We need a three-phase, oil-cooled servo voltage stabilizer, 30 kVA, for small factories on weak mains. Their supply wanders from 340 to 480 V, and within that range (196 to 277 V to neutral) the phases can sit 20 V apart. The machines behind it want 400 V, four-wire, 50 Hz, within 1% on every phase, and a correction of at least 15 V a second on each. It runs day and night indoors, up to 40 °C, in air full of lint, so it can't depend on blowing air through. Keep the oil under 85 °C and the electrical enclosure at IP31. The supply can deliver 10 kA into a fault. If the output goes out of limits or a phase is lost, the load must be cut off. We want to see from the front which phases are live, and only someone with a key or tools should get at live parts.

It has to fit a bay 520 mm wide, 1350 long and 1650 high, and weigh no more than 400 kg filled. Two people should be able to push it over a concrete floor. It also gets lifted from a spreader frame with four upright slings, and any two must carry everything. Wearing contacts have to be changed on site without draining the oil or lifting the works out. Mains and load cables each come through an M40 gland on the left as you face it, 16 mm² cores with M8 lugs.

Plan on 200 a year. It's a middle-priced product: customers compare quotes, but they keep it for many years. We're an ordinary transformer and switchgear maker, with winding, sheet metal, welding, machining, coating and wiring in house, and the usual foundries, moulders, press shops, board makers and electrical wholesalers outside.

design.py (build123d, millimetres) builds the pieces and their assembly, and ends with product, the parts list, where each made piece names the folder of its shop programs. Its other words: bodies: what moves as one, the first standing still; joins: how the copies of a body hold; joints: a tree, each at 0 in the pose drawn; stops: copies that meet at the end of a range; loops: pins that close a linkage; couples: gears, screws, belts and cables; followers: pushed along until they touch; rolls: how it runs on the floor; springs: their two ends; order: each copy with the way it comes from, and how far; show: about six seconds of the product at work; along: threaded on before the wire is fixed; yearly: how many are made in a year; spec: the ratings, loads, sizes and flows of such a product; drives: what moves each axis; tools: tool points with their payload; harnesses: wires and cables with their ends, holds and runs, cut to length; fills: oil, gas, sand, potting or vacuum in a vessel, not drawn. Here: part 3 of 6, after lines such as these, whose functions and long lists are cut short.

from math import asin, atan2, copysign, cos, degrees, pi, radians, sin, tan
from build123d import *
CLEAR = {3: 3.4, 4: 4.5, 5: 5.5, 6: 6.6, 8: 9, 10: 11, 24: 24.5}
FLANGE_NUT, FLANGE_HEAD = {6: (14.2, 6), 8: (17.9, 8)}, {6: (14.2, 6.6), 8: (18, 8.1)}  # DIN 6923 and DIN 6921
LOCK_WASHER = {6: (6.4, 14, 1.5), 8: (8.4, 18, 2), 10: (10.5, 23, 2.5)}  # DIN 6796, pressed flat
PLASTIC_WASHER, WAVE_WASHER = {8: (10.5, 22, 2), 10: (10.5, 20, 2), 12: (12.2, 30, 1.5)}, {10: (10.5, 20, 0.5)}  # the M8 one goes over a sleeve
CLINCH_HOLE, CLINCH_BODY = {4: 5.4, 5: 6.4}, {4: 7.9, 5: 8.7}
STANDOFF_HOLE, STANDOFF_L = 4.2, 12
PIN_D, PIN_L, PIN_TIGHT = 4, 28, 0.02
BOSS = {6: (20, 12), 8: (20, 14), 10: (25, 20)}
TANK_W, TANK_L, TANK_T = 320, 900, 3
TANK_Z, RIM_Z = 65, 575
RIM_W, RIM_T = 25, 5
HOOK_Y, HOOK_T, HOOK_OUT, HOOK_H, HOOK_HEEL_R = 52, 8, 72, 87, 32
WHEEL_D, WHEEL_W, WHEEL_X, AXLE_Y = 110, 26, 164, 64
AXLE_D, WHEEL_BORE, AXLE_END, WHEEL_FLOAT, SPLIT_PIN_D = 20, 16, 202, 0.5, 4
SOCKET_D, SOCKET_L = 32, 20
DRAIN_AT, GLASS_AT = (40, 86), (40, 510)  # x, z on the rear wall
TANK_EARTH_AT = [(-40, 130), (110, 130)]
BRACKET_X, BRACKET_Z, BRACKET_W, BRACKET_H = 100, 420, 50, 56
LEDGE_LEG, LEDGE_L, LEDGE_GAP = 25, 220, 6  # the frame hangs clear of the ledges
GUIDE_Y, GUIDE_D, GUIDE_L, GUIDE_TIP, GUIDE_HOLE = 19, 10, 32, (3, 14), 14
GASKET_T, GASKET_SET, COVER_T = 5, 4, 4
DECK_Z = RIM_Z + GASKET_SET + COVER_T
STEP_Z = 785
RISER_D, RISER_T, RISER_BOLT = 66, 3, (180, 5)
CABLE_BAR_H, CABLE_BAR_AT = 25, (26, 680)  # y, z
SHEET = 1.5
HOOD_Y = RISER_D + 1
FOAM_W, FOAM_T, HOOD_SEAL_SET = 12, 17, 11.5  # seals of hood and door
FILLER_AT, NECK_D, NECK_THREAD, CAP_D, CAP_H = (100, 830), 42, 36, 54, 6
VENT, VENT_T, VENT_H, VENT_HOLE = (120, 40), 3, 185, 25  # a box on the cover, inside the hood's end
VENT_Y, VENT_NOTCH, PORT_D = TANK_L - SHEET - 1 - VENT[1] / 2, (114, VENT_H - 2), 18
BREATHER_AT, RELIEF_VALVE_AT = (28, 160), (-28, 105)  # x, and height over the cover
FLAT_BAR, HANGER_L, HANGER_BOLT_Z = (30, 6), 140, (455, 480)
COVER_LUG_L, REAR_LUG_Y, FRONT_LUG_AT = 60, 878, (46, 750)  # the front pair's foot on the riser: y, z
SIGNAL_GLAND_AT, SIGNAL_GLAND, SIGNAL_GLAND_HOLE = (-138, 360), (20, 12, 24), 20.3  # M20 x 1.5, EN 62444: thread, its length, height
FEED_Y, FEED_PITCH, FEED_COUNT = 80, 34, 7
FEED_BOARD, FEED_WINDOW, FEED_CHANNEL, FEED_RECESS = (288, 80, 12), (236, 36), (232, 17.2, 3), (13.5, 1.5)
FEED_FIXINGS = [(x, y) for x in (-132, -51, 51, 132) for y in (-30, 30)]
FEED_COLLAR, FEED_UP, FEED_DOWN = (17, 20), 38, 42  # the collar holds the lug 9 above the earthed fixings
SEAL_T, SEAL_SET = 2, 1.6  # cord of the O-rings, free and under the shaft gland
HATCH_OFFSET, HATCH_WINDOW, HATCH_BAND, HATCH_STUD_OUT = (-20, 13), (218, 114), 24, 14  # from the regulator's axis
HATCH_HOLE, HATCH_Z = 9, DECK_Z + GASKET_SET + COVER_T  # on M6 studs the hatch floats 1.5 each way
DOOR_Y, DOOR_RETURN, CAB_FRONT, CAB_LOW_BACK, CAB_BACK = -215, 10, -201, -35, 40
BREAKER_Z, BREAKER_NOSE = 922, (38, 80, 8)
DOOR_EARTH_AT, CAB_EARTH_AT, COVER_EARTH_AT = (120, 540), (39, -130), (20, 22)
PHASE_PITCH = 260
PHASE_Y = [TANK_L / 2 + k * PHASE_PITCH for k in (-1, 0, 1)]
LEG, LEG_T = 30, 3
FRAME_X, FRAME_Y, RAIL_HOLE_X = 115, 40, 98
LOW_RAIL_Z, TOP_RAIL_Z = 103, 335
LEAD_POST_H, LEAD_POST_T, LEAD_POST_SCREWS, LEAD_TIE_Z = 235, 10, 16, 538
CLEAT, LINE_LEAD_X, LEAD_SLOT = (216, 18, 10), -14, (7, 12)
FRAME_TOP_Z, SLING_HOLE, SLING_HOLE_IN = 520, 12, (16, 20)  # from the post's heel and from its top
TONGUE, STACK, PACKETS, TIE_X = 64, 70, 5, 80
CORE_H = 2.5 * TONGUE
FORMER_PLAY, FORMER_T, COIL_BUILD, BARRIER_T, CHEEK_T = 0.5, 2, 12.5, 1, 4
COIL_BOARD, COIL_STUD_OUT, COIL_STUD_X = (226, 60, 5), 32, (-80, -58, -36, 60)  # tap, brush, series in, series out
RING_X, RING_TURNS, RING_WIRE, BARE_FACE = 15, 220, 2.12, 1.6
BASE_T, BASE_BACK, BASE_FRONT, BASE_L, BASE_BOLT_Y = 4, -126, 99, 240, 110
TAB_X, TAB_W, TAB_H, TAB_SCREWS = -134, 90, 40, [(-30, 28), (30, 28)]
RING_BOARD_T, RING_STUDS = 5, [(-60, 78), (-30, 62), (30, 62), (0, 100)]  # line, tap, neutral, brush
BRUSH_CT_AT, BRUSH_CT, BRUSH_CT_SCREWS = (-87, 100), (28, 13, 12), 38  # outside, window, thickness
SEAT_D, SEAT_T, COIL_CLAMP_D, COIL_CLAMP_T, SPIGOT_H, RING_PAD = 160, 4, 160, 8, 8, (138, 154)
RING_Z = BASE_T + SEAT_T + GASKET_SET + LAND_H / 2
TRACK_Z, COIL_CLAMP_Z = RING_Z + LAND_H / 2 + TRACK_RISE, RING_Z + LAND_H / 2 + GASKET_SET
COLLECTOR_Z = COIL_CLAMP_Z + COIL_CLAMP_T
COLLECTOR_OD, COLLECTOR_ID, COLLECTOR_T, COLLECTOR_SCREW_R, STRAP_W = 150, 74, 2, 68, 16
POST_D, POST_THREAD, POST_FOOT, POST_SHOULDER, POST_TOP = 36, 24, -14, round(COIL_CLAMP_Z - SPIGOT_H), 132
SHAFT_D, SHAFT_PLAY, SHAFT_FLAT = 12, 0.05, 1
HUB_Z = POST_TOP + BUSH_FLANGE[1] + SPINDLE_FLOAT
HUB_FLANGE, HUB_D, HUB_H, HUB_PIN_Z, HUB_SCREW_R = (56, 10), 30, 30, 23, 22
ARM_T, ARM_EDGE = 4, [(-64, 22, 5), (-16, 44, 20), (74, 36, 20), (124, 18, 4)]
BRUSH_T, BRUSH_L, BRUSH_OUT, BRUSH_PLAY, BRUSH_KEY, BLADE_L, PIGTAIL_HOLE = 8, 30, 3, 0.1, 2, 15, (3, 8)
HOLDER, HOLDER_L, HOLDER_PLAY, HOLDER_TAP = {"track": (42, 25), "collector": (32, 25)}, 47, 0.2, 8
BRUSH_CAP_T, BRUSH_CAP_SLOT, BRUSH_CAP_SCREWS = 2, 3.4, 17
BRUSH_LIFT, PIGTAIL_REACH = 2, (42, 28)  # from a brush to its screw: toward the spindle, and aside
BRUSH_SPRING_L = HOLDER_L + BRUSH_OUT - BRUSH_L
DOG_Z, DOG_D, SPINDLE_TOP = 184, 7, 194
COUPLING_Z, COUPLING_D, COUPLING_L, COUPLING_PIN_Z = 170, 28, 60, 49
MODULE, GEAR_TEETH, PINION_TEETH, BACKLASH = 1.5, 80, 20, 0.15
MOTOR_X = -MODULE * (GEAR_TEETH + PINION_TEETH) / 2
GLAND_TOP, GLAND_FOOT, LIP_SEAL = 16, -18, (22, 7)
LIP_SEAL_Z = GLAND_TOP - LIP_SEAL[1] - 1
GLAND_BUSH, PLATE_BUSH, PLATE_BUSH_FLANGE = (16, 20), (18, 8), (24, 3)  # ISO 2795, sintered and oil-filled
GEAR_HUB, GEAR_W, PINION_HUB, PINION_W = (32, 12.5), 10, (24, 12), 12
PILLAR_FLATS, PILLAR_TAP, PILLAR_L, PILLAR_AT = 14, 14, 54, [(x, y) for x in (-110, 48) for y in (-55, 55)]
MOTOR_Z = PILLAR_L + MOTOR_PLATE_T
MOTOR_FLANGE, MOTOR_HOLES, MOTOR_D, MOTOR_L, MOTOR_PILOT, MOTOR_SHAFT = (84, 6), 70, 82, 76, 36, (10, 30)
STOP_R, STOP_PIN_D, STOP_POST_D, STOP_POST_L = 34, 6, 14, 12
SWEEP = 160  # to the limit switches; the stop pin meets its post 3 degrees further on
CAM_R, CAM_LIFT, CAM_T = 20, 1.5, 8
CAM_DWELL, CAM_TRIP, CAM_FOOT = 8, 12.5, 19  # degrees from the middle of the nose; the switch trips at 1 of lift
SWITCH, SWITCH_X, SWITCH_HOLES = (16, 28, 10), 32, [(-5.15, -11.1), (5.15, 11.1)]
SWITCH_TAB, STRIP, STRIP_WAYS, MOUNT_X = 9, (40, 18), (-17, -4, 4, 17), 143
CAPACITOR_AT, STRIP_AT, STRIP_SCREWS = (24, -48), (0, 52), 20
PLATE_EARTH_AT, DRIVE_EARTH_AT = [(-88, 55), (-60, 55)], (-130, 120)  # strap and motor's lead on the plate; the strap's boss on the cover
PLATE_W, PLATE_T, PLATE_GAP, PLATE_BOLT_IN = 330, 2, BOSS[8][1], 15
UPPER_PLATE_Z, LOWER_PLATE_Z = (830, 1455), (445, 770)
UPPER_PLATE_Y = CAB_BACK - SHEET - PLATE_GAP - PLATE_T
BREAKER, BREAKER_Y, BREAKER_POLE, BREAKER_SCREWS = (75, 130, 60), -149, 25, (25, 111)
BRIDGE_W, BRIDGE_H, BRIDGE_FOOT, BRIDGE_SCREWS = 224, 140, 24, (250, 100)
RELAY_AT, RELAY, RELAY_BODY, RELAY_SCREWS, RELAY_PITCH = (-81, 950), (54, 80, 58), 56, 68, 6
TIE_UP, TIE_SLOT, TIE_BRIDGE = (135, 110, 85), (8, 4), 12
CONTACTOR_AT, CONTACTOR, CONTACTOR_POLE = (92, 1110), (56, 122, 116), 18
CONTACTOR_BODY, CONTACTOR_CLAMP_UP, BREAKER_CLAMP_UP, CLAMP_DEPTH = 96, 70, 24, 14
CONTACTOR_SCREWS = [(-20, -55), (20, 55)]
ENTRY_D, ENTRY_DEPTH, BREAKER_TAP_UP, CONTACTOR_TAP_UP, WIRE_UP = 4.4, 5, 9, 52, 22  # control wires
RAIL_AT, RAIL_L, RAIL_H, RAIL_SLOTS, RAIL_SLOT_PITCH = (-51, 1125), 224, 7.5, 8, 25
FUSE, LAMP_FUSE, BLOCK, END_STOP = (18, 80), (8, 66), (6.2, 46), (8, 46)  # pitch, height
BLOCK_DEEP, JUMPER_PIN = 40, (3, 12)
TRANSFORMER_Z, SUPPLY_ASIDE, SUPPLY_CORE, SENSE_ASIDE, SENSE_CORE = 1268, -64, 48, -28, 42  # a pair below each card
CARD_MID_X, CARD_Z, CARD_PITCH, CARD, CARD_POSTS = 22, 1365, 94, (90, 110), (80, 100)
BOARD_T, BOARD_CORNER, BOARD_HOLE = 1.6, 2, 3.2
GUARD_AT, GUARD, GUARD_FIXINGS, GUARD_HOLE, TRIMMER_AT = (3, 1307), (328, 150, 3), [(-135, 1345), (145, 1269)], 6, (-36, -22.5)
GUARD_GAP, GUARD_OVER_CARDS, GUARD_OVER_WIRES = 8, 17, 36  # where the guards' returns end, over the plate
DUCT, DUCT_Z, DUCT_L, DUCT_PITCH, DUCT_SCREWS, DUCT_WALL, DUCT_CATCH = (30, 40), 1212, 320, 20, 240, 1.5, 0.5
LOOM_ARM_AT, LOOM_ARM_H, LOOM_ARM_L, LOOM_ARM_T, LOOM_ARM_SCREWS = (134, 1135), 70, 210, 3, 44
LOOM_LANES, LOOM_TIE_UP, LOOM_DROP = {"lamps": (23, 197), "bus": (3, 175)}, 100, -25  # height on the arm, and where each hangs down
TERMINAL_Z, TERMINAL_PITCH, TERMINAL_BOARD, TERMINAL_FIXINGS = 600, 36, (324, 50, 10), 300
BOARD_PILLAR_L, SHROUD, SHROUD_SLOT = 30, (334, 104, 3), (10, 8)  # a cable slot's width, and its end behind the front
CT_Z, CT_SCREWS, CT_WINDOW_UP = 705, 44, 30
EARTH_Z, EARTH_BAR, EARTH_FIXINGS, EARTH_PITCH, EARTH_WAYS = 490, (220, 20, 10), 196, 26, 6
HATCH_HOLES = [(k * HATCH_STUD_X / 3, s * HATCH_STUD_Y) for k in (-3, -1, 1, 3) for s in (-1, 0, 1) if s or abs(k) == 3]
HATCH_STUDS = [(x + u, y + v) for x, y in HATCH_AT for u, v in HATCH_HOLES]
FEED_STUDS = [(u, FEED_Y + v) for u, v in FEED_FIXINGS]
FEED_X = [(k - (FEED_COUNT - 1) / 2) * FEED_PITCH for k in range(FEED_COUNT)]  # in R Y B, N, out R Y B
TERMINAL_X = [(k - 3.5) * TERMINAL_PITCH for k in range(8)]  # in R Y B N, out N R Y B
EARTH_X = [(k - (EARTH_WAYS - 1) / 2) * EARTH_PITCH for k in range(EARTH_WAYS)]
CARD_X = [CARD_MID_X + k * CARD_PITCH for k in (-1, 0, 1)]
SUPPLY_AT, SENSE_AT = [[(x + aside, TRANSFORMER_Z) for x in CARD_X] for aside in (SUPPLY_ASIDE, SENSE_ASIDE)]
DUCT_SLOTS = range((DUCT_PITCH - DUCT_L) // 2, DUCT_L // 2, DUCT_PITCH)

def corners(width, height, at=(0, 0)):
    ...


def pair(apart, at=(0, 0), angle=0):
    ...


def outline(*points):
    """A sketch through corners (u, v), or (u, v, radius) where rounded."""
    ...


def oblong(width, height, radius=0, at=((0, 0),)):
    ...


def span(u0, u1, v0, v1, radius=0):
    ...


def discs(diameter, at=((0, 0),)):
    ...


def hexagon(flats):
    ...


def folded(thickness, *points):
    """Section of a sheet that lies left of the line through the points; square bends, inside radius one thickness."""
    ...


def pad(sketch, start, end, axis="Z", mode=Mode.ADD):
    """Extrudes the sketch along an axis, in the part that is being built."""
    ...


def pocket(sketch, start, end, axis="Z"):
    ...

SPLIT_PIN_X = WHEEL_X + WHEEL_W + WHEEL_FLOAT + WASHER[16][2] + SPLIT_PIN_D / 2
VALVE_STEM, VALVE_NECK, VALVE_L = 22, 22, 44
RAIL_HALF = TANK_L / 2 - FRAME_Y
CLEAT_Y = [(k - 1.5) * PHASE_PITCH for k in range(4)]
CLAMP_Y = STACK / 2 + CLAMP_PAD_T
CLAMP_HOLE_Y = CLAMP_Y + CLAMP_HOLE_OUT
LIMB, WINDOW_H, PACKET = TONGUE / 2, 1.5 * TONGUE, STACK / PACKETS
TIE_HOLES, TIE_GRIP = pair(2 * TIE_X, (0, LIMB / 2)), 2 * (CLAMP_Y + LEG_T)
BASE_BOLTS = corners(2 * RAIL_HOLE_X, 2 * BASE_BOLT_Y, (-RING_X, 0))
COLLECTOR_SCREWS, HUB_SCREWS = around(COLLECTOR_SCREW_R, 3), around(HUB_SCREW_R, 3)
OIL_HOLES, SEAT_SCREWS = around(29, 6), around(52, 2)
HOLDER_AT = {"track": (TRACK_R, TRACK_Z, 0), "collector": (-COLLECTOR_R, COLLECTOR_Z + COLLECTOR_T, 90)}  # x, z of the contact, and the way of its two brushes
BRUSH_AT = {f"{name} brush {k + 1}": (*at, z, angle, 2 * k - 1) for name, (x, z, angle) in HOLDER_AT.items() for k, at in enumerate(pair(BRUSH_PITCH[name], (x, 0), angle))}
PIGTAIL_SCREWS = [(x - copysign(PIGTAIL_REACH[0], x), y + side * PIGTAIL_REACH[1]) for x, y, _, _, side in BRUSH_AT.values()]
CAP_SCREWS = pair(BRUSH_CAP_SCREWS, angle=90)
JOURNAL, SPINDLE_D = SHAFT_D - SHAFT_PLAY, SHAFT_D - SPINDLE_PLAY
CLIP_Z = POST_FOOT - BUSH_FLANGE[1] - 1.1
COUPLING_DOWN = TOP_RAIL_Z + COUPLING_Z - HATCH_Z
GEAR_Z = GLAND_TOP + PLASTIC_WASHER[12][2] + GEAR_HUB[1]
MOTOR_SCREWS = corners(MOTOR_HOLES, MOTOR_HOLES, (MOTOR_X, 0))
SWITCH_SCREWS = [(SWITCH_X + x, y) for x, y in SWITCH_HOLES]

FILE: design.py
def make_feed_stud():  # M8 for lugs at both ends
    flats, high = FEED_COLLAR
    with BuildPart() as stud:
        pad(discs(8), -FEED_DOWN, FEED_UP)
        chamfer(stud.edges().filter_by(GeomType.CIRCLE), 0.8)
        pad(hexagon(flats), 0, high)
    return stud.part


# ======== Gear in the cabinet: x across, y up, z toward the door
def plate_bolts(heights):
    return corners(PLATE_W - 2 * PLATE_BOLT_IN, heights[1] - heights[0] - 2 * PLATE_BOLT_IN, (0, sum(heights) / 2))


def transformer_feet(core, at=(0, 0), angle=0):
    return pair(core + 14, at, angle)


def tie_slots(places):
    """A cable tie goes round the bridge between each two."""
    return oblong(*TIE_SLOT, 1, [p for at in places for p in pair(TIE_BRIDGE, at, 90)])


BRIDGE_FIXINGS = corners(*BRIDGE_SCREWS, (0, BREAKER_Z))
RELAY_FIXINGS = pair(RELAY_SCREWS, (RELAY_AT[0], RELAY_AT[1] - BREAKER_Z), 90)  # from the bridge's middle
CONTACTOR_FIXINGS = [(CONTACTOR_AT[0] + x, CONTACTOR_AT[1] + z) for x, z in CONTACTOR_SCREWS]
RAIL_FIXINGS = pair((RAIL_SLOTS - 1) * RAIL_SLOT_PITCH, RAIL_AT)
FOOT_FIXINGS = [p for core, row in ((SUPPLY_CORE, SUPPLY_AT), (SENSE_CORE, SENSE_AT)) for at in row for p in transformer_feet(core, at, 90)]
FOOT_FIXINGS += pair(DUCT_SCREWS, (0, DUCT_Z))
LOOM_ARM_HOLES = pair(LOOM_ARM_SCREWS, (BRIDGE_FOOT - 8, 0), 90)
LOOM_ARM_FIXINGS = [(LOOM_ARM_AT[0] + x, LOOM_ARM_AT[1] + z) for x, z in LOOM_ARM_HOLES]
CARD_FIXINGS = [p for x in CARD_X for p in corners(*CARD_POSTS, (x, CARD_Z))]
CT_X = TERMINAL_X[5:] + TERMINAL_X[4:5]  # load R Y B, and the rings' neutral
CT_FIXINGS = [p for x in CT_X for p in pair(CT_SCREWS, (x, CT_Z), 90)]
PILLAR_FIXINGS = pair(TERMINAL_FIXINGS, (0, TERMINAL_Z)) + pair(EARTH_FIXINGS, (0, EARTH_Z))
UPPER_NUTS = {4: CONTACTOR_FIXINGS + RAIL_FIXINGS + FOOT_FIXINGS, 5: BRIDGE_FIXINGS + LOOM_ARM_FIXINGS}
FOOT_T = 2


def make_upper_plate():
    low, high = UPPER_PLATE_Z
    with BuildPart() as plate:
        pad(span(-PLATE_W / 2, PLATE_W / 2, 0, high - low, 3), -PLATE_T, 0)
        for size, places in ((CLEAR[8], plate_bolts(UPPER_PLATE_Z)), (STANDOFF_HOLE, CARD_FIXINGS), (CLEAR[6], GUARD_FIXINGS),
                             (CLINCH_HOLE[4], UPPER_NUTS[4]), (CLINCH_HOLE[5], UPPER_NUTS[5])):
            pocket(discs(size, [(x, z - low) for x, z in places]), -PLATE_T, 0)
    return plate.part


def make_lower_plate():
    low, high = LOWER_PLATE_Z
    with BuildPart() as plate:
        pad(span(-PLATE_W / 2, PLATE_W / 2, 0, high - low, 3), -PLATE_T, 0)
        for size, places in ((CLEAR[8], plate_bolts(LOWER_PLATE_Z)), (CLEAR[6], PILLAR_FIXINGS), (CLINCH_HOLE[4], CT_FIXINGS)):
            pocket(discs(size, [(x, z - low) for x, z in places]), -PLATE_T, 0)
    return plate.part


def make_breaker_bridge():
    x, top = BRIDGE_W / 2, UPPER_PLATE_Y - BREAKER_Y
    with BuildPart() as bridge:
        pad(folded(PLATE_T, (x + BRIDGE_FOOT, PLATE_T), (x, PLATE_T), (x, top), (-x, top), (-x, PLATE_T), (-x - BRIDGE_FOOT, PLATE_T)),
            -BRIDGE_H / 2, BRIDGE_H / 2, "Y")
        pocket(discs(CLEAR[5], corners(*BRIDGE_SCREWS)), 0, PLATE_T)
        pocket(discs(CLINCH_HOLE[4], corners(*BREAKER_SCREWS) + RELAY_FIXINGS), top - PLATE_T, top)
        pocket(tie_slots([(0, z) for z in TIE_UP]), -x, x, "X")
    return bridge.part


def make_loom_arm():
    """It brings the door's looms out past the lip, and holds the load cables."""
    with BuildPart() as arm:
        pad(folded(LOOM_ARM_T, (0, LOOM_ARM_L), (0, 0), (BRIDGE_FOOT, 0)), -LOOM_ARM_H / 2, LOOM_ARM_H / 2, "Y")
        fillet(arm.edges().filter_by(Axis.X).group_by(Axis.Z)[-1], 5)
        pocket(discs(CLEAR[5], LOOM_ARM_HOLES), 0, LOOM_ARM_T)
        pocket(tie_slots([(LOOM_DROP, z) for z in (*TIE_UP, *[out for _, out in LOOM_LANES.values()])]), 0, LOOM_ARM_T, "X")
        pocket(oblong(*TIE_SLOT[::-1], 1, [p for y, _ in LOOM_LANES.values() for p in pair(TIE_BRIDGE, (y, LOOM_TIE_UP))]), 0, LOOM_ARM_T, "X")
    return arm.part


def make_contactor():
    wide, high, deep = CONTACTOR
    poles = [k * CONTACTOR_POLE for k in (-1, 0, 1)]
    with BuildPart() as contactor:
        pad(oblong(wide, high, 2) - discs(CLEAR[4], CONTACTOR_SCREWS), 0, 4)
        pad(oblong(wide, CONTACTOR_BODY), 4, deep - 20)
        pad(oblong(wide, 45), deep - 20, deep)
        pocket(discs(ENTRY_D, [(x, WIRE_UP) for x in poles[::2]]), high / 2, CONTACTOR_BODY / 2 - ENTRY_DEPTH, "Y")  # coil
        pocket(discs(ENTRY_D, [(x, CONTACTOR_TAP_UP) for x in poles]), -high / 2, ENTRY_DEPTH - CONTACTOR_BODY / 2, "Y")  # control taps
        for end in (-1, 1):
            pocket(oblong(11, 11, 0, [(x, CONTACTOR_CLAMP_UP) for x in poles]), end * high / 2, end * (CONTACTOR_BODY / 2 - CLAMP_DEPTH), "Y")
            pocket(discs(8, [(x, end * (high / 2 - 21)) for x in poles]), deep - 28, deep - 20)
    return contactor.part


def relay_clamps(count):
    return [(k - (count - 1) / 2) * RELAY_PITCH for k in range(count)]


def make_overcurrent_relay():
    """Supply and trip output above, four current transformers below; dials for current and time."""
    wide, high, deep = RELAY
    with BuildPart() as relay:
        pad(oblong(wide, high, 2) - discs(CLEAR[4], pair(RELAY_SCREWS, angle=90)), 0, FOOT_T)
        pad(oblong(wide, RELAY_BODY), FOOT_T, deep - 24)
        pad(oblong(wide, 34), deep - 24, deep)
        pocket(discs(9, pair(22)), deep - 2, deep)
        for end, count in ((1, 4), (-1, 8)):
            pocket(discs(ENTRY_D, [(x, WIRE_UP) for x in relay_clamps(count)]), end * high / 2, end * (RELAY_BODY / 2 - ENTRY_DEPTH), "Y")
            pocket(discs(4, [(x, end * (RELAY_BODY / 2 - 4)) for x in relay_clamps(count)]), deep - 29, deep)
    return relay.part


def make_din_rail():  # EN 60715, 35 x 7.5
    half = [(13.5, 0), (13.5, RAIL_H - 1), (17.5, RAIL_H - 1), (17.5, RAIL_H), (12.5, RAIL_H), (12.5, 1)]
    with BuildPart() as rail:
        pad(outline(*half, *[(-y, z) for y, z in half[::-1]]), -RAIL_L / 2, RAIL_L / 2, "X")
        pocket(oblong(15, 5.3, 2.6, [(RAIL_SLOT_PITCH * (k - (RAIL_SLOTS - 1) / 2), 0) for k in range(RAIL_SLOTS)]), 0, 1)
    return rail.part


def din_foot(width):
    """EN 60715 foot below z = 0: a hook above, a catch with a lead-in below."""
    pad(outline((17.65, 0), (17.65, -1.2), (16.2, -1.2), (16.2, -2), (17.65, -4.5), (22, -4.5), (22, 0)), -width / 2, width / 2, "X")
    pad(outline((-17.65, 0), (-17.65, -1.2), (-16.4, -1.2), (-16.4, -1.6), (-18, -4.5), (-19.2, -4.5), (-19.2, 0)), -width / 2, width / 2, "X")


def din_body(pitch, *half):
    wide = pitch - 0.1
    pad(outline(*half, *[(-y, z) for y, z in half[::-1]]), -wide / 2, wide / 2, "X")
    din_foot(wide)


def wire_entries(size, high):
    for end in (-1, 1):
        pocket(discs(size, [(0, WIRE_UP - RAIL_H)]), end * high / 2, end * (high / 2 - ENTRY_DEPTH), "Y")


def make_fuse_holder():
    pitch, high = FUSE
    with BuildPart() as holder:
        din_body(pitch, (high / 2, 0), (high / 2, 44), (22.5, 44), (22.5, 60))
        pad(span(-6, 6, 8, 18), 60, 65)
        pocket(discs(6, pair(high - 14, angle=90)), 38, 44)
        wire_entries(2 * ENTRY_D, high)
    return holder.part


def make_fuse_terminal():
    pitch, high = LAMP_FUSE
    with BuildPart() as terminal:
        din_body(pitch, (high / 2, 0), (high / 2, 30), (20, 30), (20, 44))
        pad(span(-3, 3, 12, 19), 44, 48)
        pocket(discs(4, pair(high - 12, angle=90)), 24, 30)
        wire_entries(ENTRY_D, high)
    return terminal.part


def make_terminal_block():
    pitch, high = BLOCK
    with BuildPart() as block:
        din_body(pitch, (high / 2, 0), (high / 2, 26), (17, 30), (17, BLOCK_DEEP))
        pocket(discs(4, pair(26, angle=90)), BLOCK_DEEP - 8, BLOCK_DEEP)
        pocket(discs(JUMPER_PIN[0]), BLOCK_DEEP - JUMPER_PIN[1], BLOCK_DEEP)
        wire_entries(ENTRY_D, high)
    return block.part

def make_jumper():
    with BuildPart() as jumper:
        pad(oblong(6 * BLOCK[0] - 1, 5, 1), 0, 4)
        pad(discs(JUMPER_PIN[0], [((k - 2.5) * BLOCK[0], 0) for k in range(6)]), -JUMPER_PIN[1], 0)
    return jumper.part


def make_end_stop():
    pitch, high = END_STOP
    with BuildPart() as stop:
        din_body(pitch, (high / 2, 0), (high / 2, 14), (10, 28))
        pocket(discs(5), 20, 28)
    return stop.part


def make_small_transformer(core):
    with BuildPart() as transformer:
        pad(oblong(core + 26, core / 3, 3) - discs(CLEAR[4], transformer_feet(core)), 0, FOOT_T)
        pad(oblong(core, core / 3 + 2), FOOT_T, FOOT_T + core * 5 / 6)
        pad(oblong(core * 2 / 3, core * 3 / 4, 5), FOOT_T + core / 6, FOOT_T + core * 2 / 3)
    return transformer.part


def make_control_card():
    with BuildPart() as card:
        pad(oblong(*CARD, BOARD_CORNER), 0, BOARD_T)
        pocket(discs(BOARD_HOLE, corners(*CARD_POSTS)), 0, BOARD_T)
    return card.part


def guard_tray(wide, high, thick, deep):
    """A front on z = 0, with a return bent back from each edge."""
    x, y, bend = wide / 2, high / 2, 2 * thick
    pad(folded(thick, (x, -deep), (x, thick), (-x, thick), (-x, -deep)), bend - y, y - bend, "Y")
    pad(folded(thick, (y, -deep), (y, thick), (-y, thick), (-y, -deep)), bend - x, x - bend, "X")


def make_card_guard():
    """Shuts in the cards' mains side while they are calibrated live; a slot lets the tool at each trimmer."""
    (x, z), (wide, high, thick) = GUARD_AT, GUARD
    with BuildPart() as guard:
        guard_tray(*GUARD, PILLAR_L - GUARD_GAP)
        pocket(span(CARD_X[0] - CARD_PITCH / 2 - x, wide / 2, high / 2 - thick, high / 2), -PILLAR_L, GUARD_OVER_CARDS - PILLAR_L)
        pocket(span(-wide / 2, wide / 2, -high / 2, thick - high / 2), -PILLAR_L, GUARD_OVER_WIRES - PILLAR_L)  # the duct shuts this side
        pocket(discs(CLEAR[6], [(u - x, v - z) for u, v in GUARD_FIXINGS]), 0, thick)
        pocket(oblong(2 * GUARD_HOLE, GUARD_HOLE, 2, [(u + TRIMMER_AT[0] - x, CARD_Z + TRIMMER_AT[1] - z) for u in CARD_X]), 0, thick)
    return guard.part


def make_wire_duct():
    wide, high = DUCT
    side = wide / 2
    half = [(side, 0), (side, high - 6), (side - DUCT_CATCH, high - 6), (side - DUCT_CATCH, high - 3), (side, high - 3), (side, high),
            (side - DUCT_WALL, high), (side - DUCT_WALL, FOOT_T)]
    with BuildPart() as duct:
        pad(outline(*half, *[(-y, z) for y, z in half[::-1]]), -DUCT_L / 2, DUCT_L / 2, "X")
        pocket(oblong(DUCT_PITCH / 2, wide, 0, [(x, 0) for x in DUCT_SLOTS]), 10, high)
        pocket(discs(CLEAR[4], pair(DUCT_SCREWS)), 0, FOOT_T)
    return duct.part


def make_duct_cover():
    side = DUCT[0] / 2
    half = [(side, 0), (side, -3), (side - DUCT_CATCH, -3), (side, -5.5), (side + 1, -5.5), (side + 1, 1)]
    with BuildPart() as cover:
        pad(outline(*half, *[(-y, z) for y, z in half[::-1]]), -DUCT_L / 2, DUCT_L / 2, "X")
    return cover.part


def make_current_transformer():
    with BuildPart() as ct:
        pad(oblong(14, CT_SCREWS + 12, 3) - discs(CLEAR[4], pair(CT_SCREWS, angle=90)), 0, FOOT_T)
        pad(outline((-17, 0), (17, 0), (17, CT_WINDOW_UP + 17, 12), (-17, CT_WINDOW_UP + 17, 12)), -11, 11, "Y")
        pocket(discs(15, [(0, CT_WINDOW_UP)]), -11, 11, "Y")
    return ct.part


def make_terminal_board():
    with BuildPart() as board:
        pad(oblong(*TERMINAL_BOARD[:2], 4), 0, TERMINAL_BOARD[2])
        pocket(discs(CLEAR[6], pair(TERMINAL_FIXINGS)) + discs(8.2, [(x, 0) for x in TERMINAL_X]), 0, TERMINAL_BOARD[2])
    return board.part


SHROUD_UP = 2 * BOARD_PILLAR_L + TERMINAL_BOARD[2]


def make_terminal_shroud():
    """A box over both sides of the terminal board; no opening passes a 12 mm finger (IP2X)."""
    (_, high, thick), (slot, end) = SHROUD, SHROUD_SLOT
    with BuildPart() as shroud:
        guard_tray(*SHROUD, SHROUD_UP - GUARD_GAP)
        pocket(oblong(slot, SHROUD_UP, 3, [(x, -end - SHROUD_UP / 2) for x in TERMINAL_X]), -high / 2, high / 2, "Y")
        pocket(discs(CLEAR[6], pair(TERMINAL_FIXINGS)), 0, thick)
    return shroud.part


LINK_L, LINK_W, LINK_T = TERMINAL_PITCH + 24, 20, 3


def make_neutral_link():
    with BuildPart() as link:
        pad(oblong(LINK_L, LINK_W), 0, LINK_T)
        pocket(discs(8.4, pair(TERMINAL_PITCH)), 0, LINK_T)  # lug holes for M8 studs
    return link.part


def make_earth_bar():
    with BuildPart() as bar:
        pad(oblong(*EARTH_BAR[:2]), 0, EARTH_BAR[2])
        pocket(discs(CLEAR[6], pair(EARTH_FIXINGS)), 0, EARTH_BAR[2])
        pocket(discs(8, [(x, 0) for x in EARTH_X[:2]]) + discs(6, [(x, 0) for x in EARTH_X[2:]]), 0, EARTH_BAR[2])  # M8 for the cables' earth cores
    return bar.part


def make_boss(size):
    """Tapped, and welded on by its foot."""
    outside, long = BOSS[size]
    with BuildPart() as boss:
        pad(discs(outside), 0, long)
        chamfer(boss.edges().sort_by(Axis.Z)[-1], 0.5)
        pocket(discs(size), 0, long)
    return boss.part


# ======== Where each copy stands, in the order of assembly
# Set screws, motor and lock screws, and plain screws and nuts under oil take thread-locking compound; G1/2 threads take sealant
# Gaskets and foam are drawn at their free thickness, reaching into what squeezes them
UP, DOWN, FRONT, BACK, LEFT, RIGHT = (0, 0, 1), (0, 0, -1), (0, -1, 0), (0, 1, 0), (-1, 0, 0), (1, 0, 0)
FLIP, HALF_TURN = Rot(X=180), Rot(Z=180)
TO_FRONT, TO_BACK, TO_LEFT, TO_RIGHT = Rot(X=90), Rot(X=-90), Rot(Y=-90), Rot(Y=90)  # where a piece's z points
PHASES, LOCKS = ("R", "Y", "B"), ("upper lock", "lower lock")
FEEDS = ("in R", "in Y", "in B", "N", "out R", "out Y", "out B")

places, bodies, joins, order = {}, {"tank": []}, [], []
joints, stops, loops, couples, followers, springs, drives, mates = [], [], [], [], [], [], [], []
terminals = {}  # name -> the stud, and the face that a lug lies on
mounts = {}  # name -> the tie mount, and its place; the cable lies along its y


def lift(at, z):
    return at * Pos(0, 0, z)


def spread(at, points, z=0, turn=Rot()):
    return [at * Pos(u, v, z) * turn for u, v in points]


def xyz(at, *offset):
    return [round(c, 3) for c in (at * Pos(*offset)).position]


def heading(at, way=UP):
    return [round(b - a, 3) for a, b in zip(xyz(at), xyz(at, *way))]


def place(name, *spots, body=None):
    """Records copies of a piece and gives their names."""
    row = places.setdefault(name, [])
    names = [f"{name}-{len(row) + k + 1}" for k in range(len(spots))]
    row += spots
    if body:
        bodies.setdefault(body, []).extend(names)
    return names


def put(steps, names, way, travel, **more):
    steps.append({"put": names, **({"from": list(way), "travel": travel} if steps and way else {}), **more})


def fit(steps, name, *spots, way=None, travel=40, body=None, **more):
    """Places copies and puts them in, each along its own z unless a way is given."""
    names = place(name, *spots, body=body)
    ways = [() if "path" in more or "in_place" in more else tuple(way or heading(at)) for at in spots]
    for one in dict.fromkeys(ways):
        put(steps, [n for n, w in zip(names, ways) if w == one], one, travel, **more)
    return names


def fit_group(steps, name, group, way, travel, **more):
    steps.append({"group": name, "steps": group})
    put(steps, ["@" + name], way, travel, **more)


def join(how, these, *those):
    joins.extend([a, b, how] for a in these for b in those)


def join_each(how, these, those):
    joins.extend([a, b, how] for a, b in zip(these, those))


def nut_on(steps, size, *spots):
    """Nuts for lugs; their conical washers are captive, so that none can drop among live parts."""
    return fit(steps, f"Combi nut M{size}", *spots, travel=25)  # drawn run down to the seat, where the lug lies


def bolt_in(steps, size, length, *spots, **more):
    """Bolts for earth lugs; their conical washers are captive too."""
    return fit(steps, f"Bolt M{size}x{length}", *[lift(at, LOCK_WASHER[size][2]) for at in spots], **more)


def clinch(steps, size, sheet, spots, **more):
    join("press", fit(steps, f"Clinch nut M{size}", *spots, travel=10, **more), *sheet)  # the sheet flows into an undercut, as on the standoffs


def stick_mounts(steps, on, spots, **more):
    names = fit(steps, "Tie mount", *spots.values(), **more)
    join("glue", names, *on)
    mounts.update(zip(spots, zip(names, spots.values())))


def name_terminals(names, studs, seats):
    terminals.update(zip(names, zip(studs, seats)))


def earth_point(steps, name, boss, **more):
    seat = lift(boss, BOSS[6][1])
    name_terminals([name], bolt_in(steps, 6, 12, seat, **more), [seat])


def hinge(name, on, at, axis, **more):
    joints.append({"name": name, "type": "hinge", "on": on, "moves": name, "at": xyz(at), "axis": list(axis), **more})


def slide(name, on, at, axis, travel, **more):
    joints.append({"name": name, "type": "slide", "on": on, "moves": name, "at": xyz(at), "axis": list(axis), "range": [0, travel], **more})


MIDDLE = Pos(0, TANK_L / 2, 0)
ENDS = [Pos(), MIDDLE * HALF_TURN * MIDDLE.inverse()]  # the front end, and the same turned to the rear
REAR_WALL = Pos(0, TANK_L, 0)


def build_tank(steps):
    floor = fit(steps, "Tank floor", lift(MIDDLE, TANK_Z))
    front = fit(steps, "Front wall", lift(MIDDLE, TANK_Z))
    rear = fit(steps, "Rear wall", lift(MIDDLE, TANK_Z) * HALF_TURN, travel=520)
    walls = front + rear
    join("weld", walls, *floor)  # all tank seams are MIG fillets
    join("weld", front, *rear)
    rim = lift(MIDDLE, RIM_Z)
    ends, sides = [], []
    for wall, turn in zip(walls, (HALF_TURN, Rot())):
        ends += fit(steps, "End rim", rim * turn * Pos(0, TANK_L / 2))
        join("weld", ends[-1:], wall)
    for wall, turn in zip(walls, (HALF_TURN, Rot())):
        sides += fit(steps, "Side rim", rim * turn * Pos(TANK_W / 2, 0))
        join("weld", sides[-1:], wall, *ends)
        hooks = fit(steps, "Lifting hook", *spread(rim * turn, pair(TANK_L - 2 * HOOK_Y, (TANK_W / 2, 0), 90), -RIM_T), way=heading(turn, RIGHT))
        join("weld", hooks, wall, sides[-1])
    for name, wall, end in zip(("front", "rear"), walls, ENDS):
        at, group = lift(end, TOP_RAIL_Z - LEG_T - LEDGE_GAP), []
        ledge = fit(group, "Ledge", at * Pos(0, TANK_T))
        join("weld", fit(group, "Guide pin", at * Pos(0, GUIDE_Y)), *ledge)
        fit_group(steps, name + " ledge", group, UP, 280)
        join("weld", ledge, wall)
    axles = [Pos(0, y, WHEEL_D / 2) for y in (AXLE_Y, TANK_L - AXLE_Y)]
    join("weld", fit(steps, "Axle", *[at * TO_RIGHT for at in axles], way=DOWN), *floor)
    for side, x in (("left", -BRACKET_X), ("right", BRACKET_X)):
        group = []
        bracket = fit(group, "Cabinet bracket", Pos(x, 0, BRACKET_Z))
        join("weld", fit(group, "Weld nut M8", Pos(x, CAB_LOW_BACK + TANK_T, BRACKET_Z) * TO_BACK), *bracket)
        fit_group(steps, side + " bracket", group, FRONT, 40)
        join("weld", bracket, *front)
    drain, glass, *earths = [REAR_WALL * Pos(x, 0, z) * TO_BACK * HALF_TURN for x, z in (DRAIN_AT, GLASS_AT, *TANK_EARTH_AT)]
    join("weld", fit(steps, "Pipe socket", drain, glass), *rear)
    join("weld", fit(steps, "Tank earth boss", *earths), *rear)
    bolt_in(steps, 10, 20, *[lift(at, BOSS[10][1]) for at in earths])
    mates.extend([["Tank earth boss-1", "M10"], ["Drain valve-1", "G1/2"]])
    fit(steps, "Sight glass", lift(glass, SOCKET_L))
    stem = lift(drain, SOCKET_L + VALVE_STEM)
    valve = place("Drain valve", lift(drain, SOCKET_L)) + place("Drain lever", stem, body="drain")
    put(steps, valve, BACK, 40)
    fit(steps, "Drain plug", lift(drain, SOCKET_L + VALVE_L))
    hinge("drain", "tank", stem, DOWN, range=[0, 90], holds_by=valve)
    for axle, end in zip(axles, ("front", "rear")):
        for turn, side in ((TO_LEFT * HALF_TURN, "left"), (TO_RIGHT, "right")):
            at, name = axle * turn, f"{end} {side} wheel"
            fit(steps, "Wheel", lift(at, WHEEL_X), body=name, travel=50)
            fit(steps, "Washer M16", lift(at, WHEEL_X + WHEEL_W + WHEEL_FLOAT))
            fit(steps, "Split pin", Pos(*xyz(at, 0, 0, SPLIT_PIN_X)))
            hinge(name, "tank", lift(at, WHEEL_X + WHEEL_W / 2), RIGHT)


def build_frame(steps):
    """Two side ladders, tied at both ends; weld nuts let the wound parts be bolted on from above."""
    posts = []
    for side, turn in (("right", Rot()), ("left", HALF_TURN)):
        ladder, at = [], MIDDLE * turn
        rails = fit(ladder, "Lower rail", at * Pos(FRAME_X, 0, LOW_RAIL_Z))
        for end, angle in ((1, 180), (-1, 90)):
            posts += fit(ladder, "Frame post", at * Pos(FRAME_X + LEG_T, end * (RAIL_HALF + LEG_T), LOW_RAIL_Z - LEG) * Rot(Z=angle))
        rails += fit(ladder, "Upper rail", at * Pos(FRAME_X, 0, TOP_RAIL_Z))
        join("weld", rails, *posts[-2:])
        for rail, z, apart in zip(rails, (LOW_RAIL_Z, TOP_RAIL_Z), (2 * CLAMP_HOLE_Y, 2 * BASE_BOLT_Y)):
            holes = [p for y in PHASE_Y for p in pair(apart, (RAIL_HOLE_X, y - TANK_L / 2), 90)]
            join("weld", fit(ladder, "Weld nut M8", *spread(at, holes, z - LEG_T, FLIP * Rot(Z=30))), rail)
        clinch(ladder, 4, rails[1:], spread(at, [(RAIL_HOLE_X, y) for y in CLEAT_Y], TOP_RAIL_Z - LEG_T, FLIP))
        post_nuts = [p for y in CLEAT_Y[1:-1] for p in pair(LEAD_POST_SCREWS, (FRAME_X - LEG_T, y), 90)]
        clinch(ladder, 4, rails[1:], spread(at, post_nuts, TOP_RAIL_Z - LEG / 2, TO_LEFT))
        fit_group(steps, side + " ladder", ladder, LEFT, 40)
    for end, two in zip(ENDS, (posts[1:3], posts[::3])):
        for name, z in (("Frame bearer", TOP_RAIL_Z), ("Frame tie", LOW_RAIL_Z)):
            join("weld", fit(steps, name, end * Pos(0, FRAME_Y - LEG_T, z), way=heading(end, FRONT)), *two)


def winding_studs(steps, spots, grip):
    """Brass screws through a board, which the spots are on. One nut holds each; all lugs lie between it and a second, metal on metal."""
    studs = fit(steps, "Terminal screw M6x25", *[lift(at, -grip) * FLIP for at in spots], travel=30)
    fit(steps, "Brass flange nut M6", *spots, travel=25)
    return studs


def build_transformer(steps, phase, y):
    at, group, coil = Pos(0, y, LOW_RAIL_Z), [], []
    inner = fit(coil, "Coil former", lift(at, LIMB))
    cheeks = [lift(at, LIMB + CHEEK_T) * FLIP, lift(at, LIMB + WINDOW_H - CHEEK_T)]
    join("glue", fit(coil, "Coil cheek", *cheeks), *inner)
    for name in ("Primary winding", "Coil barrier", "Series winding"):
        layer = fit(coil, name, lift(at, LIMB + CHEEK_T), in_place="wound")
        join("glue", layer, *inner)  # bonded by the impregnating varnish
        inner = layer
    fit_group(group, "coil " + phase, coil, UP, 110)
    laid = []
    for k in range(PACKETS):  # interleaved; the varnish bonds the packets
        packet = at * Pos(0, (k + 0.5) * PACKET - STACK / 2, CORE_H / 2) * Rot(X=180 * k) * Pos(0, 0, -CORE_H / 2)
        core = fit(group, "E core", packet, way=heading(packet, DOWN), travel=140)
        join("glue", core, *laid, *fit(group, "Core yoke", lift(packet, LIMB + WINDOW_H)))
        laid = core
    for level in (at, lift(at, CORE_H) * FLIP):
        for turn in (Rot(), HALF_TURN):
            for name, out in (("Clamp pad", STACK / 2), ("Core clamp", CLAMP_Y)):
                fit(group, name, level * turn * Pos(0, out), way=heading(level * turn, BACK))
    ties = spread(at * TO_FRONT, corners(2 * TIE_X, CORE_H - LIMB, (0, CORE_H / 2)), TIE_GRIP / 2)
    fit(group, "Tie sleeve", *ties, travel=100)  # the core is earthed by the bare rails that it stands on
    fit(group, "Tie bolt M8x100", *ties, travel=110)
    far_ends = [lift(tie, -TIE_GRIP) * FLIP for tie in ties]
    fit(group, "Insulating washer", *far_ends, travel=25)  # each bolt touches one clamp only, so that they form no turn
    fit(group, "Combi nut M8", *[lift(end, PLASTIC_WASHER[8][2]) for end in far_ends], travel=25)
    board, thick, strip = at * Pos(0, -CLAMP_HOLE_Y, CORE_H), COIL_BOARD[2], []
    fit(strip, "Coil terminal board", board)
    studs = spread(board, [(x, -COIL_STUD_OUT) for x in COIL_STUD_X], thick)
    seats = [lift(stud, FLANGE_NUT[6][1]) for stud in studs]
    name_terminals([f"{end} {phase}" for end in ("P1", "P2", "S1", "S2")], winding_studs(strip, studs, thick), seats)
    nut_on(strip, 6, *seats)
    fit_group(group, "coil terminals " + phase, strip, UP, 40)
    fit(group, "Flange bolt M8x20", *spread(board, pair(2 * RAIL_HOLE_X), thick))
    fit(group, "Flange nut M8", *spread(board, pair(2 * RAIL_HOLE_X), -LEG_T, FLIP), travel=25)
    fit_group(steps, "transformer " + phase, group, RIGHT, 260)
    feet = corners(2 * RAIL_HOLE_X, 2 * CLAMP_HOLE_Y)
    for side, two in ((-1, feet[:2]), (1, feet[2:])):
        fit(steps, "Flange bolt M8x16", *spread(at, two, LEG_T), path=[[0, 0, 30], [side * 60, 0, 0]])


def build_brush(steps, name, arm, piece, contact, runs_on):
    """The cap holds the spring down; the brush follows what it runs on."""
    back, mouth = lift(contact, BRUSH_L), lift(contact, BRUSH_L + BRUSH_SPRING_L)
    brush = fit(steps, piece, contact, travel=60, body=name)
    spring = fit(steps, "Brush spring", back, body=arm)
    slide(name, arm, back, UP, BRUSH_LIFT)  # a new brush; it also feeds 10 down as it wears
    followers.append({"joint": name, "between": [*brush, *runs_on], "toward": -1})
    springs.append({"copy": spring[0], "from": [arm, xyz(mouth)], "to": [name, xyz(back)]})


def build_cleat(steps, y):
    at = Pos(0, y - PHASE_PITCH / 2, TOP_RAIL_Z)
    fit(steps, "Lead cleat", at, way=BACK, travel=20)
    fit(steps, "Screw M4x16", *spread(at, pair(2 * RAIL_HOLE_X), CLEAT[2]))


def build_regulator(steps, phase, y):
    at, group, ring, rotor, strip, arm = Pos(RING_X, y, TOP_RAIL_Z), [], [], [], [], "arm " + phase
    middle = lift(at, RING_Z)
    core = fit(ring, "Ring core", middle)
    forms = fit(ring, "End form", middle, middle * FLIP, travel=50)
    winding = fit(ring, "Ring winding", middle, in_place="wound")
    join("glue", forms, *core, *winding)  # centred in a ring gauge, bound by the turns and their varnish

    post = fit(group, "Centre post", at)
    join("press", fit(group, "Post bush", lift(at, POST_TOP), lift(at, POST_FOOT) * FLIP), *post)
    fit(group, "Regulator base", at, way=DOWN, travel=70)
    fit(group, "Thin nut M24", at * FLIP)
    seat = fit(group, "Coil seat", lift(at, BASE_T), travel=140)
    fit(group, "Screw M4x12", *spread(at, SEAT_SCREWS, 0, FLIP))
    join("glue", fit(group, "Ring pad", lift(at, BASE_T + SEAT_T), travel=140), *seat, *winding)  # bedded in varnish
    fit_group(group, "ring " + phase, ring, UP, 140)
    fit(group, "Ring pad", lift(at, COIL_CLAMP_Z - GASKET_SET))
    fit(group, "Coil clamp", lift(at, COIL_CLAMP_Z))  # drawn down to the post's shoulder, it squeezes each pad by a fifth
    fit(group, "Thin nut M24", lift(at, COLLECTOR_Z))

    def on_board(points):
        return [at * Pos(TAB_X - RING_BOARD_T, v, z) * TO_LEFT for v, z in points]

    fit(strip, "Ring terminal board", at * Pos(TAB_X, 0))
    studs = winding_studs(strip, on_board(RING_STUDS), RING_BOARD_T)
    sensor = at * Pos(TAB_X, *BRUSH_CT_AT) * TO_RIGHT * Rot(Z=90)
    fit(strip, "Brush current transformer", sensor)
    fit(strip, "Screw M4x12", *spread(sensor, pair(BRUSH_CT_SCREWS), -RING_BOARD_T, FLIP))
    fit(strip, "Nut M4", *spread(sensor, pair(BRUSH_CT_SCREWS), FOOT_T))
    fit_group(group, "ring terminals " + phase, strip, LEFT, 40)
    fit(group, "Screw M4x10", *on_board(TAB_SCREWS))
    collector = fit(group, "Collector ring", lift(at, COLLECTOR_Z), travel=50)
    fit(group, "Screw M4x8", *spread(at, COLLECTOR_SCREWS, COLLECTOR_Z + COLLECTOR_T))
    seats = [lift(stud, FLANGE_NUT[6][1] + fork) for stud, fork in zip(on_board(RING_STUDS), (0, 0, 0, COLLECTOR_T))]
    nut_on(group, 6, *seats)
    name_terminals([f"{end} {phase}" for end in ("line", "tap", "star", "brush")], studs, seats)

    arm_z = HUB_Z + HUB_FLANGE[1]
    plate = fit(rotor, "Brush arm", lift(at, arm_z), body=arm)
    holders = [at * Pos(x, 0, z + BRUSH_OUT) * Rot(Z=angle) for x, z, angle in HOLDER_AT.values()]
    for name, holder in zip(("Track brush holder", "Brush holder"), holders):
        join("solder", fit(rotor, name, holder, body=arm), *plate)
    fit(rotor, "Arm hub", lift(at, HUB_Z), way=DOWN, travel=60, body=arm)
    fit(rotor, "Screw M4x12", *spread(at, HUB_SCREWS, arm_z + ARM_T), body=arm)
    spindle = fit(rotor, "Brush spindle", at, way=DOWN, travel=90, body=arm)
    join("press", fit(rotor, "Cross pin", at * Pos(0, PIN_L / 2, HUB_Z + HUB_PIN_Z) * TO_FRONT, body=arm), *spindle)
    join("press", fit(rotor, "Drive pin", lift(at, DOG_Z) * TO_BACK, body=arm), *spindle)
    fit_group(group, "rotor " + phase, rotor, UP, 170)
    fit(group, "Spindle clip", lift(at, CLIP_Z), way=LEFT, travel=20, body=arm)
    for name, (u, v, z, angle, side) in BRUSH_AT.items():
        piece, runs_on = ("Outer brush" if side > 0 else "Brush", winding) if "track" in name else ("Collector brush", collector)
        build_brush(group, f"{name} {phase}", arm, piece, at * Pos(u, v, z) * Rot(Z=angle), runs_on)
    for name, holder in zip(("Track brush cap", "Brush cap"), holders):
        fit(group, name, lift(holder, HOLDER_L), body=arm)
    fit(group, "Screw M4x8", *[spot for holder in holders for spot in spread(holder, CAP_SCREWS, HOLDER_L + BRUSH_CAP_T)], body=arm)
    seats = spread(at, PIGTAIL_SCREWS, arm_z + ARM_T)
    name_terminals([f"{name} {phase}" for name in BRUSH_AT], fit(group, "Screw M4x6", *seats, body=arm), seats)
    fit_group(steps, "regulator " + phase, group, UP, 60)
    fit(steps, "Flange bolt M8x16", *spread(at, BASE_BOLTS, BASE_T))


DECK = Pos(0, 0, DECK_Z)
FEED_TOP = GASKET_SET + FEED_BOARD[2]
FEED_SEAT = FEED_TOP - FEED_CHANNEL[2]
HANGER_X = FRAME_X + LEG_T + FLAT_BAR[1] / 2
HANGERS = corners(2 * HANGER_X, 2 * (RAIL_HALF + LEG_T - SLING_HOLE_IN[0]), (0, TANK_L / 2))
VENT_PORTS = [DECK * Pos(x, VENT_Y + VENT[1] / 2, z) * TO_BACK * HALF_TURN for x, z in (BREATHER_AT, RELIEF_VALVE_AT)]


def build_cover(steps):
    cover = fit(steps, "Tank cover", lift(DECK, -COVER_T))
    join("weld", fit(steps, "Hanger", *spread(DECK, HANGERS, -COVER_T), way=DOWN), *cover)
    join("weld", fit(steps, "Cover lug", *spread(DECK, pair(2 * HANGER_X, (0, REAR_LUG_Y)))), *cover)
    vent = []
    stack = fit(vent, "Vent stack", DECK * Pos(0, VENT_Y))
    join("weld", fit(vent, "Pipe socket", *VENT_PORTS) + fit(vent, "Vent lid", DECK * Pos(0, VENT_Y, VENT_H)), *stack)
    fit_group(steps, "vent", vent, UP, 40)
    join("weld", stack, *cover)
    for length, points in ((16, HATCH_STUDS), (20, FEED_STUDS)):  # stud-welded through a template
        join("weld", fit(steps, f"Collar stud M6x{length}", *spread(DECK, points)), *cover)
    riser = fit(steps, "Riser", DECK)
    join("weld", riser, *cover)
    join("weld", fit(steps, "Cable bar", Pos(0, *CABLE_BAR_AT) * TO_FRONT, way=BACK, travel=60), *riser)
    lugs = spread(Pos(0, *FRONT_LUG_AT), pair(TANK_W - 2 * RISER_T - FLAT_BAR[1]), 0, TO_BACK)
    join("weld", fit(steps, "Cover lug", *lugs), *riser)
    seam, roof = Pos(0, HOOD_Y, STEP_Z - SHEET - HOOD_SEAL_SET), []
    top = fit(roof, "Riser top", Pos(0, 0, STEP_Z - RISER_T))
    ledge = fit(roof, "Hood ledge", seam, way=DOWN)
    fit_group(steps, "riser roof", roof, UP, 40)
    join("weld", riser + ledge, *top)
    join("weld", fit(steps, "Filler neck", DECK * Pos(*FILLER_AT)), *cover)
    earth, feed = DECK * Pos(*COVER_EARTH_AT), DECK * Pos(0, FEED_Y)
    join("weld", fit(steps, "Cover earth boss", earth, path=[[0, 0, 10], [0, 100, 0]]), *cover)
    bosses = [DECK * Pos(RING_X, y) * Pos(*DRIVE_EARTH_AT) for y in PHASE_Y]
    join("weld", fit(steps, "Cover earth boss", *bosses), *cover)
    earth_point(steps, "cover earth", earth, path=[[0, 0, 20], [0, 100, 0]])
    for phase, boss in zip(PHASES, bosses):
        earth_point(steps, "drive earth " + phase, boss)
    for name, side in (("riser", 1), ("riser left", -1)):
        at = Pos(side * (TANK_W / 2 - RISER_T), RISER_D - 16, CABLE_BAR_AT[1]) * Rot(Z=-90 * side) * TO_FRONT
        stick_mounts(steps, riser, {name: at}, path=[[-5 * side, 0, 0], [0, 40, 0]])
    gland = DECK * Pos(*SIGNAL_GLAND_AT)
    fit(steps, "Signal gland", gland)
    fit(steps, "Gland nut M20", lift(gland, -COVER_T) * FLIP)
    join("glue", fit(steps, "Hood seal", seam), *ledge)
    fit(steps, "Feed-through gasket", feed)
    fit(steps, "Feed-through board", lift(feed, GASKET_SET), path=[[0, 0, 30], [0, 120, 0]])
    fit(steps, "Flange nut M6", *spread(feed, FEED_FIXINGS, FEED_TOP), path=[[0, 0, 25], [0, 120, 0]])
    row = [(x, 0) for x in FEED_X]
    fit(steps, "Stud seal", *spread(feed, row, FEED_SEAT - FEED_RECESS[1] / 2))
    studs = fit(steps, "Feed-through stud", *spread(feed, row, FEED_SEAT), travel=50)
    mates.append([studs[0], "stud M8"])
    under, over = spread(feed, row, GASKET_SET - 2 * FLANGE_NUT[8][1]), spread(feed, row, FEED_SEAT + FEED_COLLAR[1])
    fit(steps, "Brass flange nut M8", *spread(feed, row, GASKET_SET, FLIP), travel=35)
    fit(steps, "Brass flange nut M8", *under, way=DOWN)  # locks the first; the lug lies on its flange
    nut_on(steps, 8, *over)
    name_terminals(["oil " + net for net in FEEDS], studs, [at * FLIP for at in under])
    name_terminals(["air " + net for net in FEEDS], studs, over)


def build_hatch(steps, phase, at):
    """The hatch goes on with its shaft; it is shifted on its studs until the coupling runs free."""
    arm, group, seal, hung, wheel = "arm " + phase, [], [], [], []
    hatch = fit(group, "Hatch", lift(at, -COVER_T))
    join("weld", fit(group, "Weld stud M6x10", *spread(at, PILLAR_AT)), *hatch)
    fit(group, "Gland seal", lift(at, SEAL_SET / 2))
    gland = fit(seal, "Shaft gland", at)
    join("press", fit(seal, "Gland bush", lift(at, GLAND_FOOT), way=DOWN) + fit(seal, "Lip seal", lift(at, LIP_SEAL_Z)), *gland)  # grease between the two
    fit_group(group, "gland " + phase, seal, UP, 40)
    fit(group, "Thin nut M24", lift(at, -COVER_T) * FLIP)
    shaft = fit(hung, "Drive shaft", at, body=arm)
    fit(hung, "Coupling", lift(at, COUPLING_DOWN), way=DOWN, body=arm)
    join("press", fit(hung, "Cross pin", at * Pos(-PIN_L / 2, 0, COUPLING_DOWN + COUPLING_PIN_Z) * TO_RIGHT, body=arm), *shaft)
    fit_group(group, "drive shaft " + phase, hung, DOWN, 120)
    fit(group, "Thrust washer", lift(at, GLAND_TOP), travel=80)
    gear = fit(wheel, "Gear wheel", lift(at, GEAR_Z), body=arm)
    join("press", fit(wheel, "Stop pin", at * Pos(0, -STOP_R, GEAR_Z), body=arm), *gear)
    fit_group(group, "gear " + phase, wheel, UP, 80)
    fit(group, "Set screw M6x10", at * Pos(0, SHAFT_D / 2 - SHAFT_FLAT + 10, GEAR_Z - GEAR_HUB[1] / 2) * TO_BACK, travel=15, body=arm)
    middle = at * Pos(*HATCH_OFFSET)
    fit(steps, "Hatch gasket", lift(middle, DECK_Z - HATCH_Z))
    fit_group(steps, "hatch " + phase, group, UP, 110)
    fit(steps, "Flange nut M6", *spread(middle, HATCH_HOLES), path=[[0, 0, 18], [0, -10, 0], [0, 0, 40]])

def build_drive(steps, phase, y):
    at, number, arm, rotor = Pos(RING_X, y, HATCH_Z), PHASES.index(phase) + 1, "arm " + phase, "motor " + phase
    top, group = lift(at, MOTOR_Z), []
    build_hatch(steps, phase, at)
    fit(steps, "Motor pillar", *spread(at, PILLAR_AT))  # on bare studs, they bond the hatch to the earthed motor plate
    plate = fit(group, "Motor plate", lift(at, PILLAR_L))
    join("press", fit(group, "Plate bush", lift(at, PILLAR_L - PLATE_BUSH_FLANGE[1]), way=DOWN), *plate)
    post = fit(group, "Stop post", at * Pos(0, STOP_R, PILLAR_L) * FLIP)
    fit(group, "Flange bolt M6x16", top * Pos(0, STOP_R))
    seat = top * Pos(MOTOR_X, 0)
    shaft = seat * Rot(Z=180 / PINION_TEETH)
    motor = place("Motor case", seat) + place("Motor shaft", shaft, body=rotor)
    put(group, motor, UP, 45)
    fit(group, "Screw M5x12", *spread(top, MOTOR_SCREWS, MOTOR_FLANGE[1]))
    tip = lift(shaft, -MOTOR_SHAFT[1])
    pinion = fit(group, "Pinion", tip, way=DOWN, body=rotor)
    fit(group, "Set screw M5x8", tip * Pos(0, MOTOR_SHAFT[0] / 2 - SHAFT_FLAT + 8, PINION_W + PINION_HUB[1] / 2) * TO_BACK, travel=15, body=rotor)
    fit_group(steps, "motor unit " + phase, group, UP, 70)
    fit(steps, "Flange bolt M6x16", *spread(top, PILLAR_AT))
    earths = spread(top, PLATE_EARTH_AT)
    name_terminals(["plate earth " + phase, "motor earth " + phase], bolt_in(steps, 6, 12, *earths), earths)
    hinge(arm, "tank", at, UP, range=[-SWEEP, SWEEP])
    hinge(rotor, "tank", seat, UP)
    couples.append({"follows": rotor, "drive": arm, "ratio": -GEAR_TEETH / PINION_TEETH, "between": [*pinion, f"Gear wheel-{number}"]})
    drives.append({"joint": arm, "by": motor, "rated": 3.6, "peak": 3.8, "speed": 90, "brake": False})  # 1 N m at 60 rpm through 4:1
    for level, (end, way) in enumerate((("boost", 1), ("buck", -1))):
        plane, name = lift(top, (level + 0.5) * SWITCH[2]), f"{end} limit {phase}"
        cam_at = plane * Rot(Z=way * (SWEEP + CAM_TRIP))
        cam = fit(steps, "Limit cam", cam_at, body=arm)
        fit(steps, "Set screw M4x12", cam_at * Pos(0, JOURNAL / 2 + 12) * TO_BACK, travel=15, body=arm)
        button = plane * Pos(CAM_R, 0) * TO_RIGHT
        switch = place("Limit switch", plane * Pos(SWITCH_X, 0)) + place("Limit plunger", button, body=name)
        put(steps, switch, RIGHT, 40)
        slide(name, "tank", button, RIGHT, 2)
        followers.append({"joint": name, "between": [switch[1], *cam], "toward": -1})
    fit(steps, "Screw M3x25", *spread(top, SWITCH_SCREWS, 2 * SWITCH[2]))
    stick_mounts(steps, ["Tank cover-1"], {"drive " + phase: DECK * Pos(MOUNT_X, y)})
    fit(steps, "Motor capacitor", top * Pos(*CAPACITOR_AT))
    fit(steps, "Screw M4x6", top * Pos(*CAPACITOR_AT, FOOT_T))
    fit(steps, "Terminal strip", top * Pos(*STRIP_AT))
    fit(steps, "Screw M3x10", *spread(top, pair(STRIP_SCREWS, STRIP_AT), 6))


def facing_door(y):
    """An upright plane: x across, y the height above the floor, z toward the front."""
    return Pos(0, y, 0) * TO_FRONT
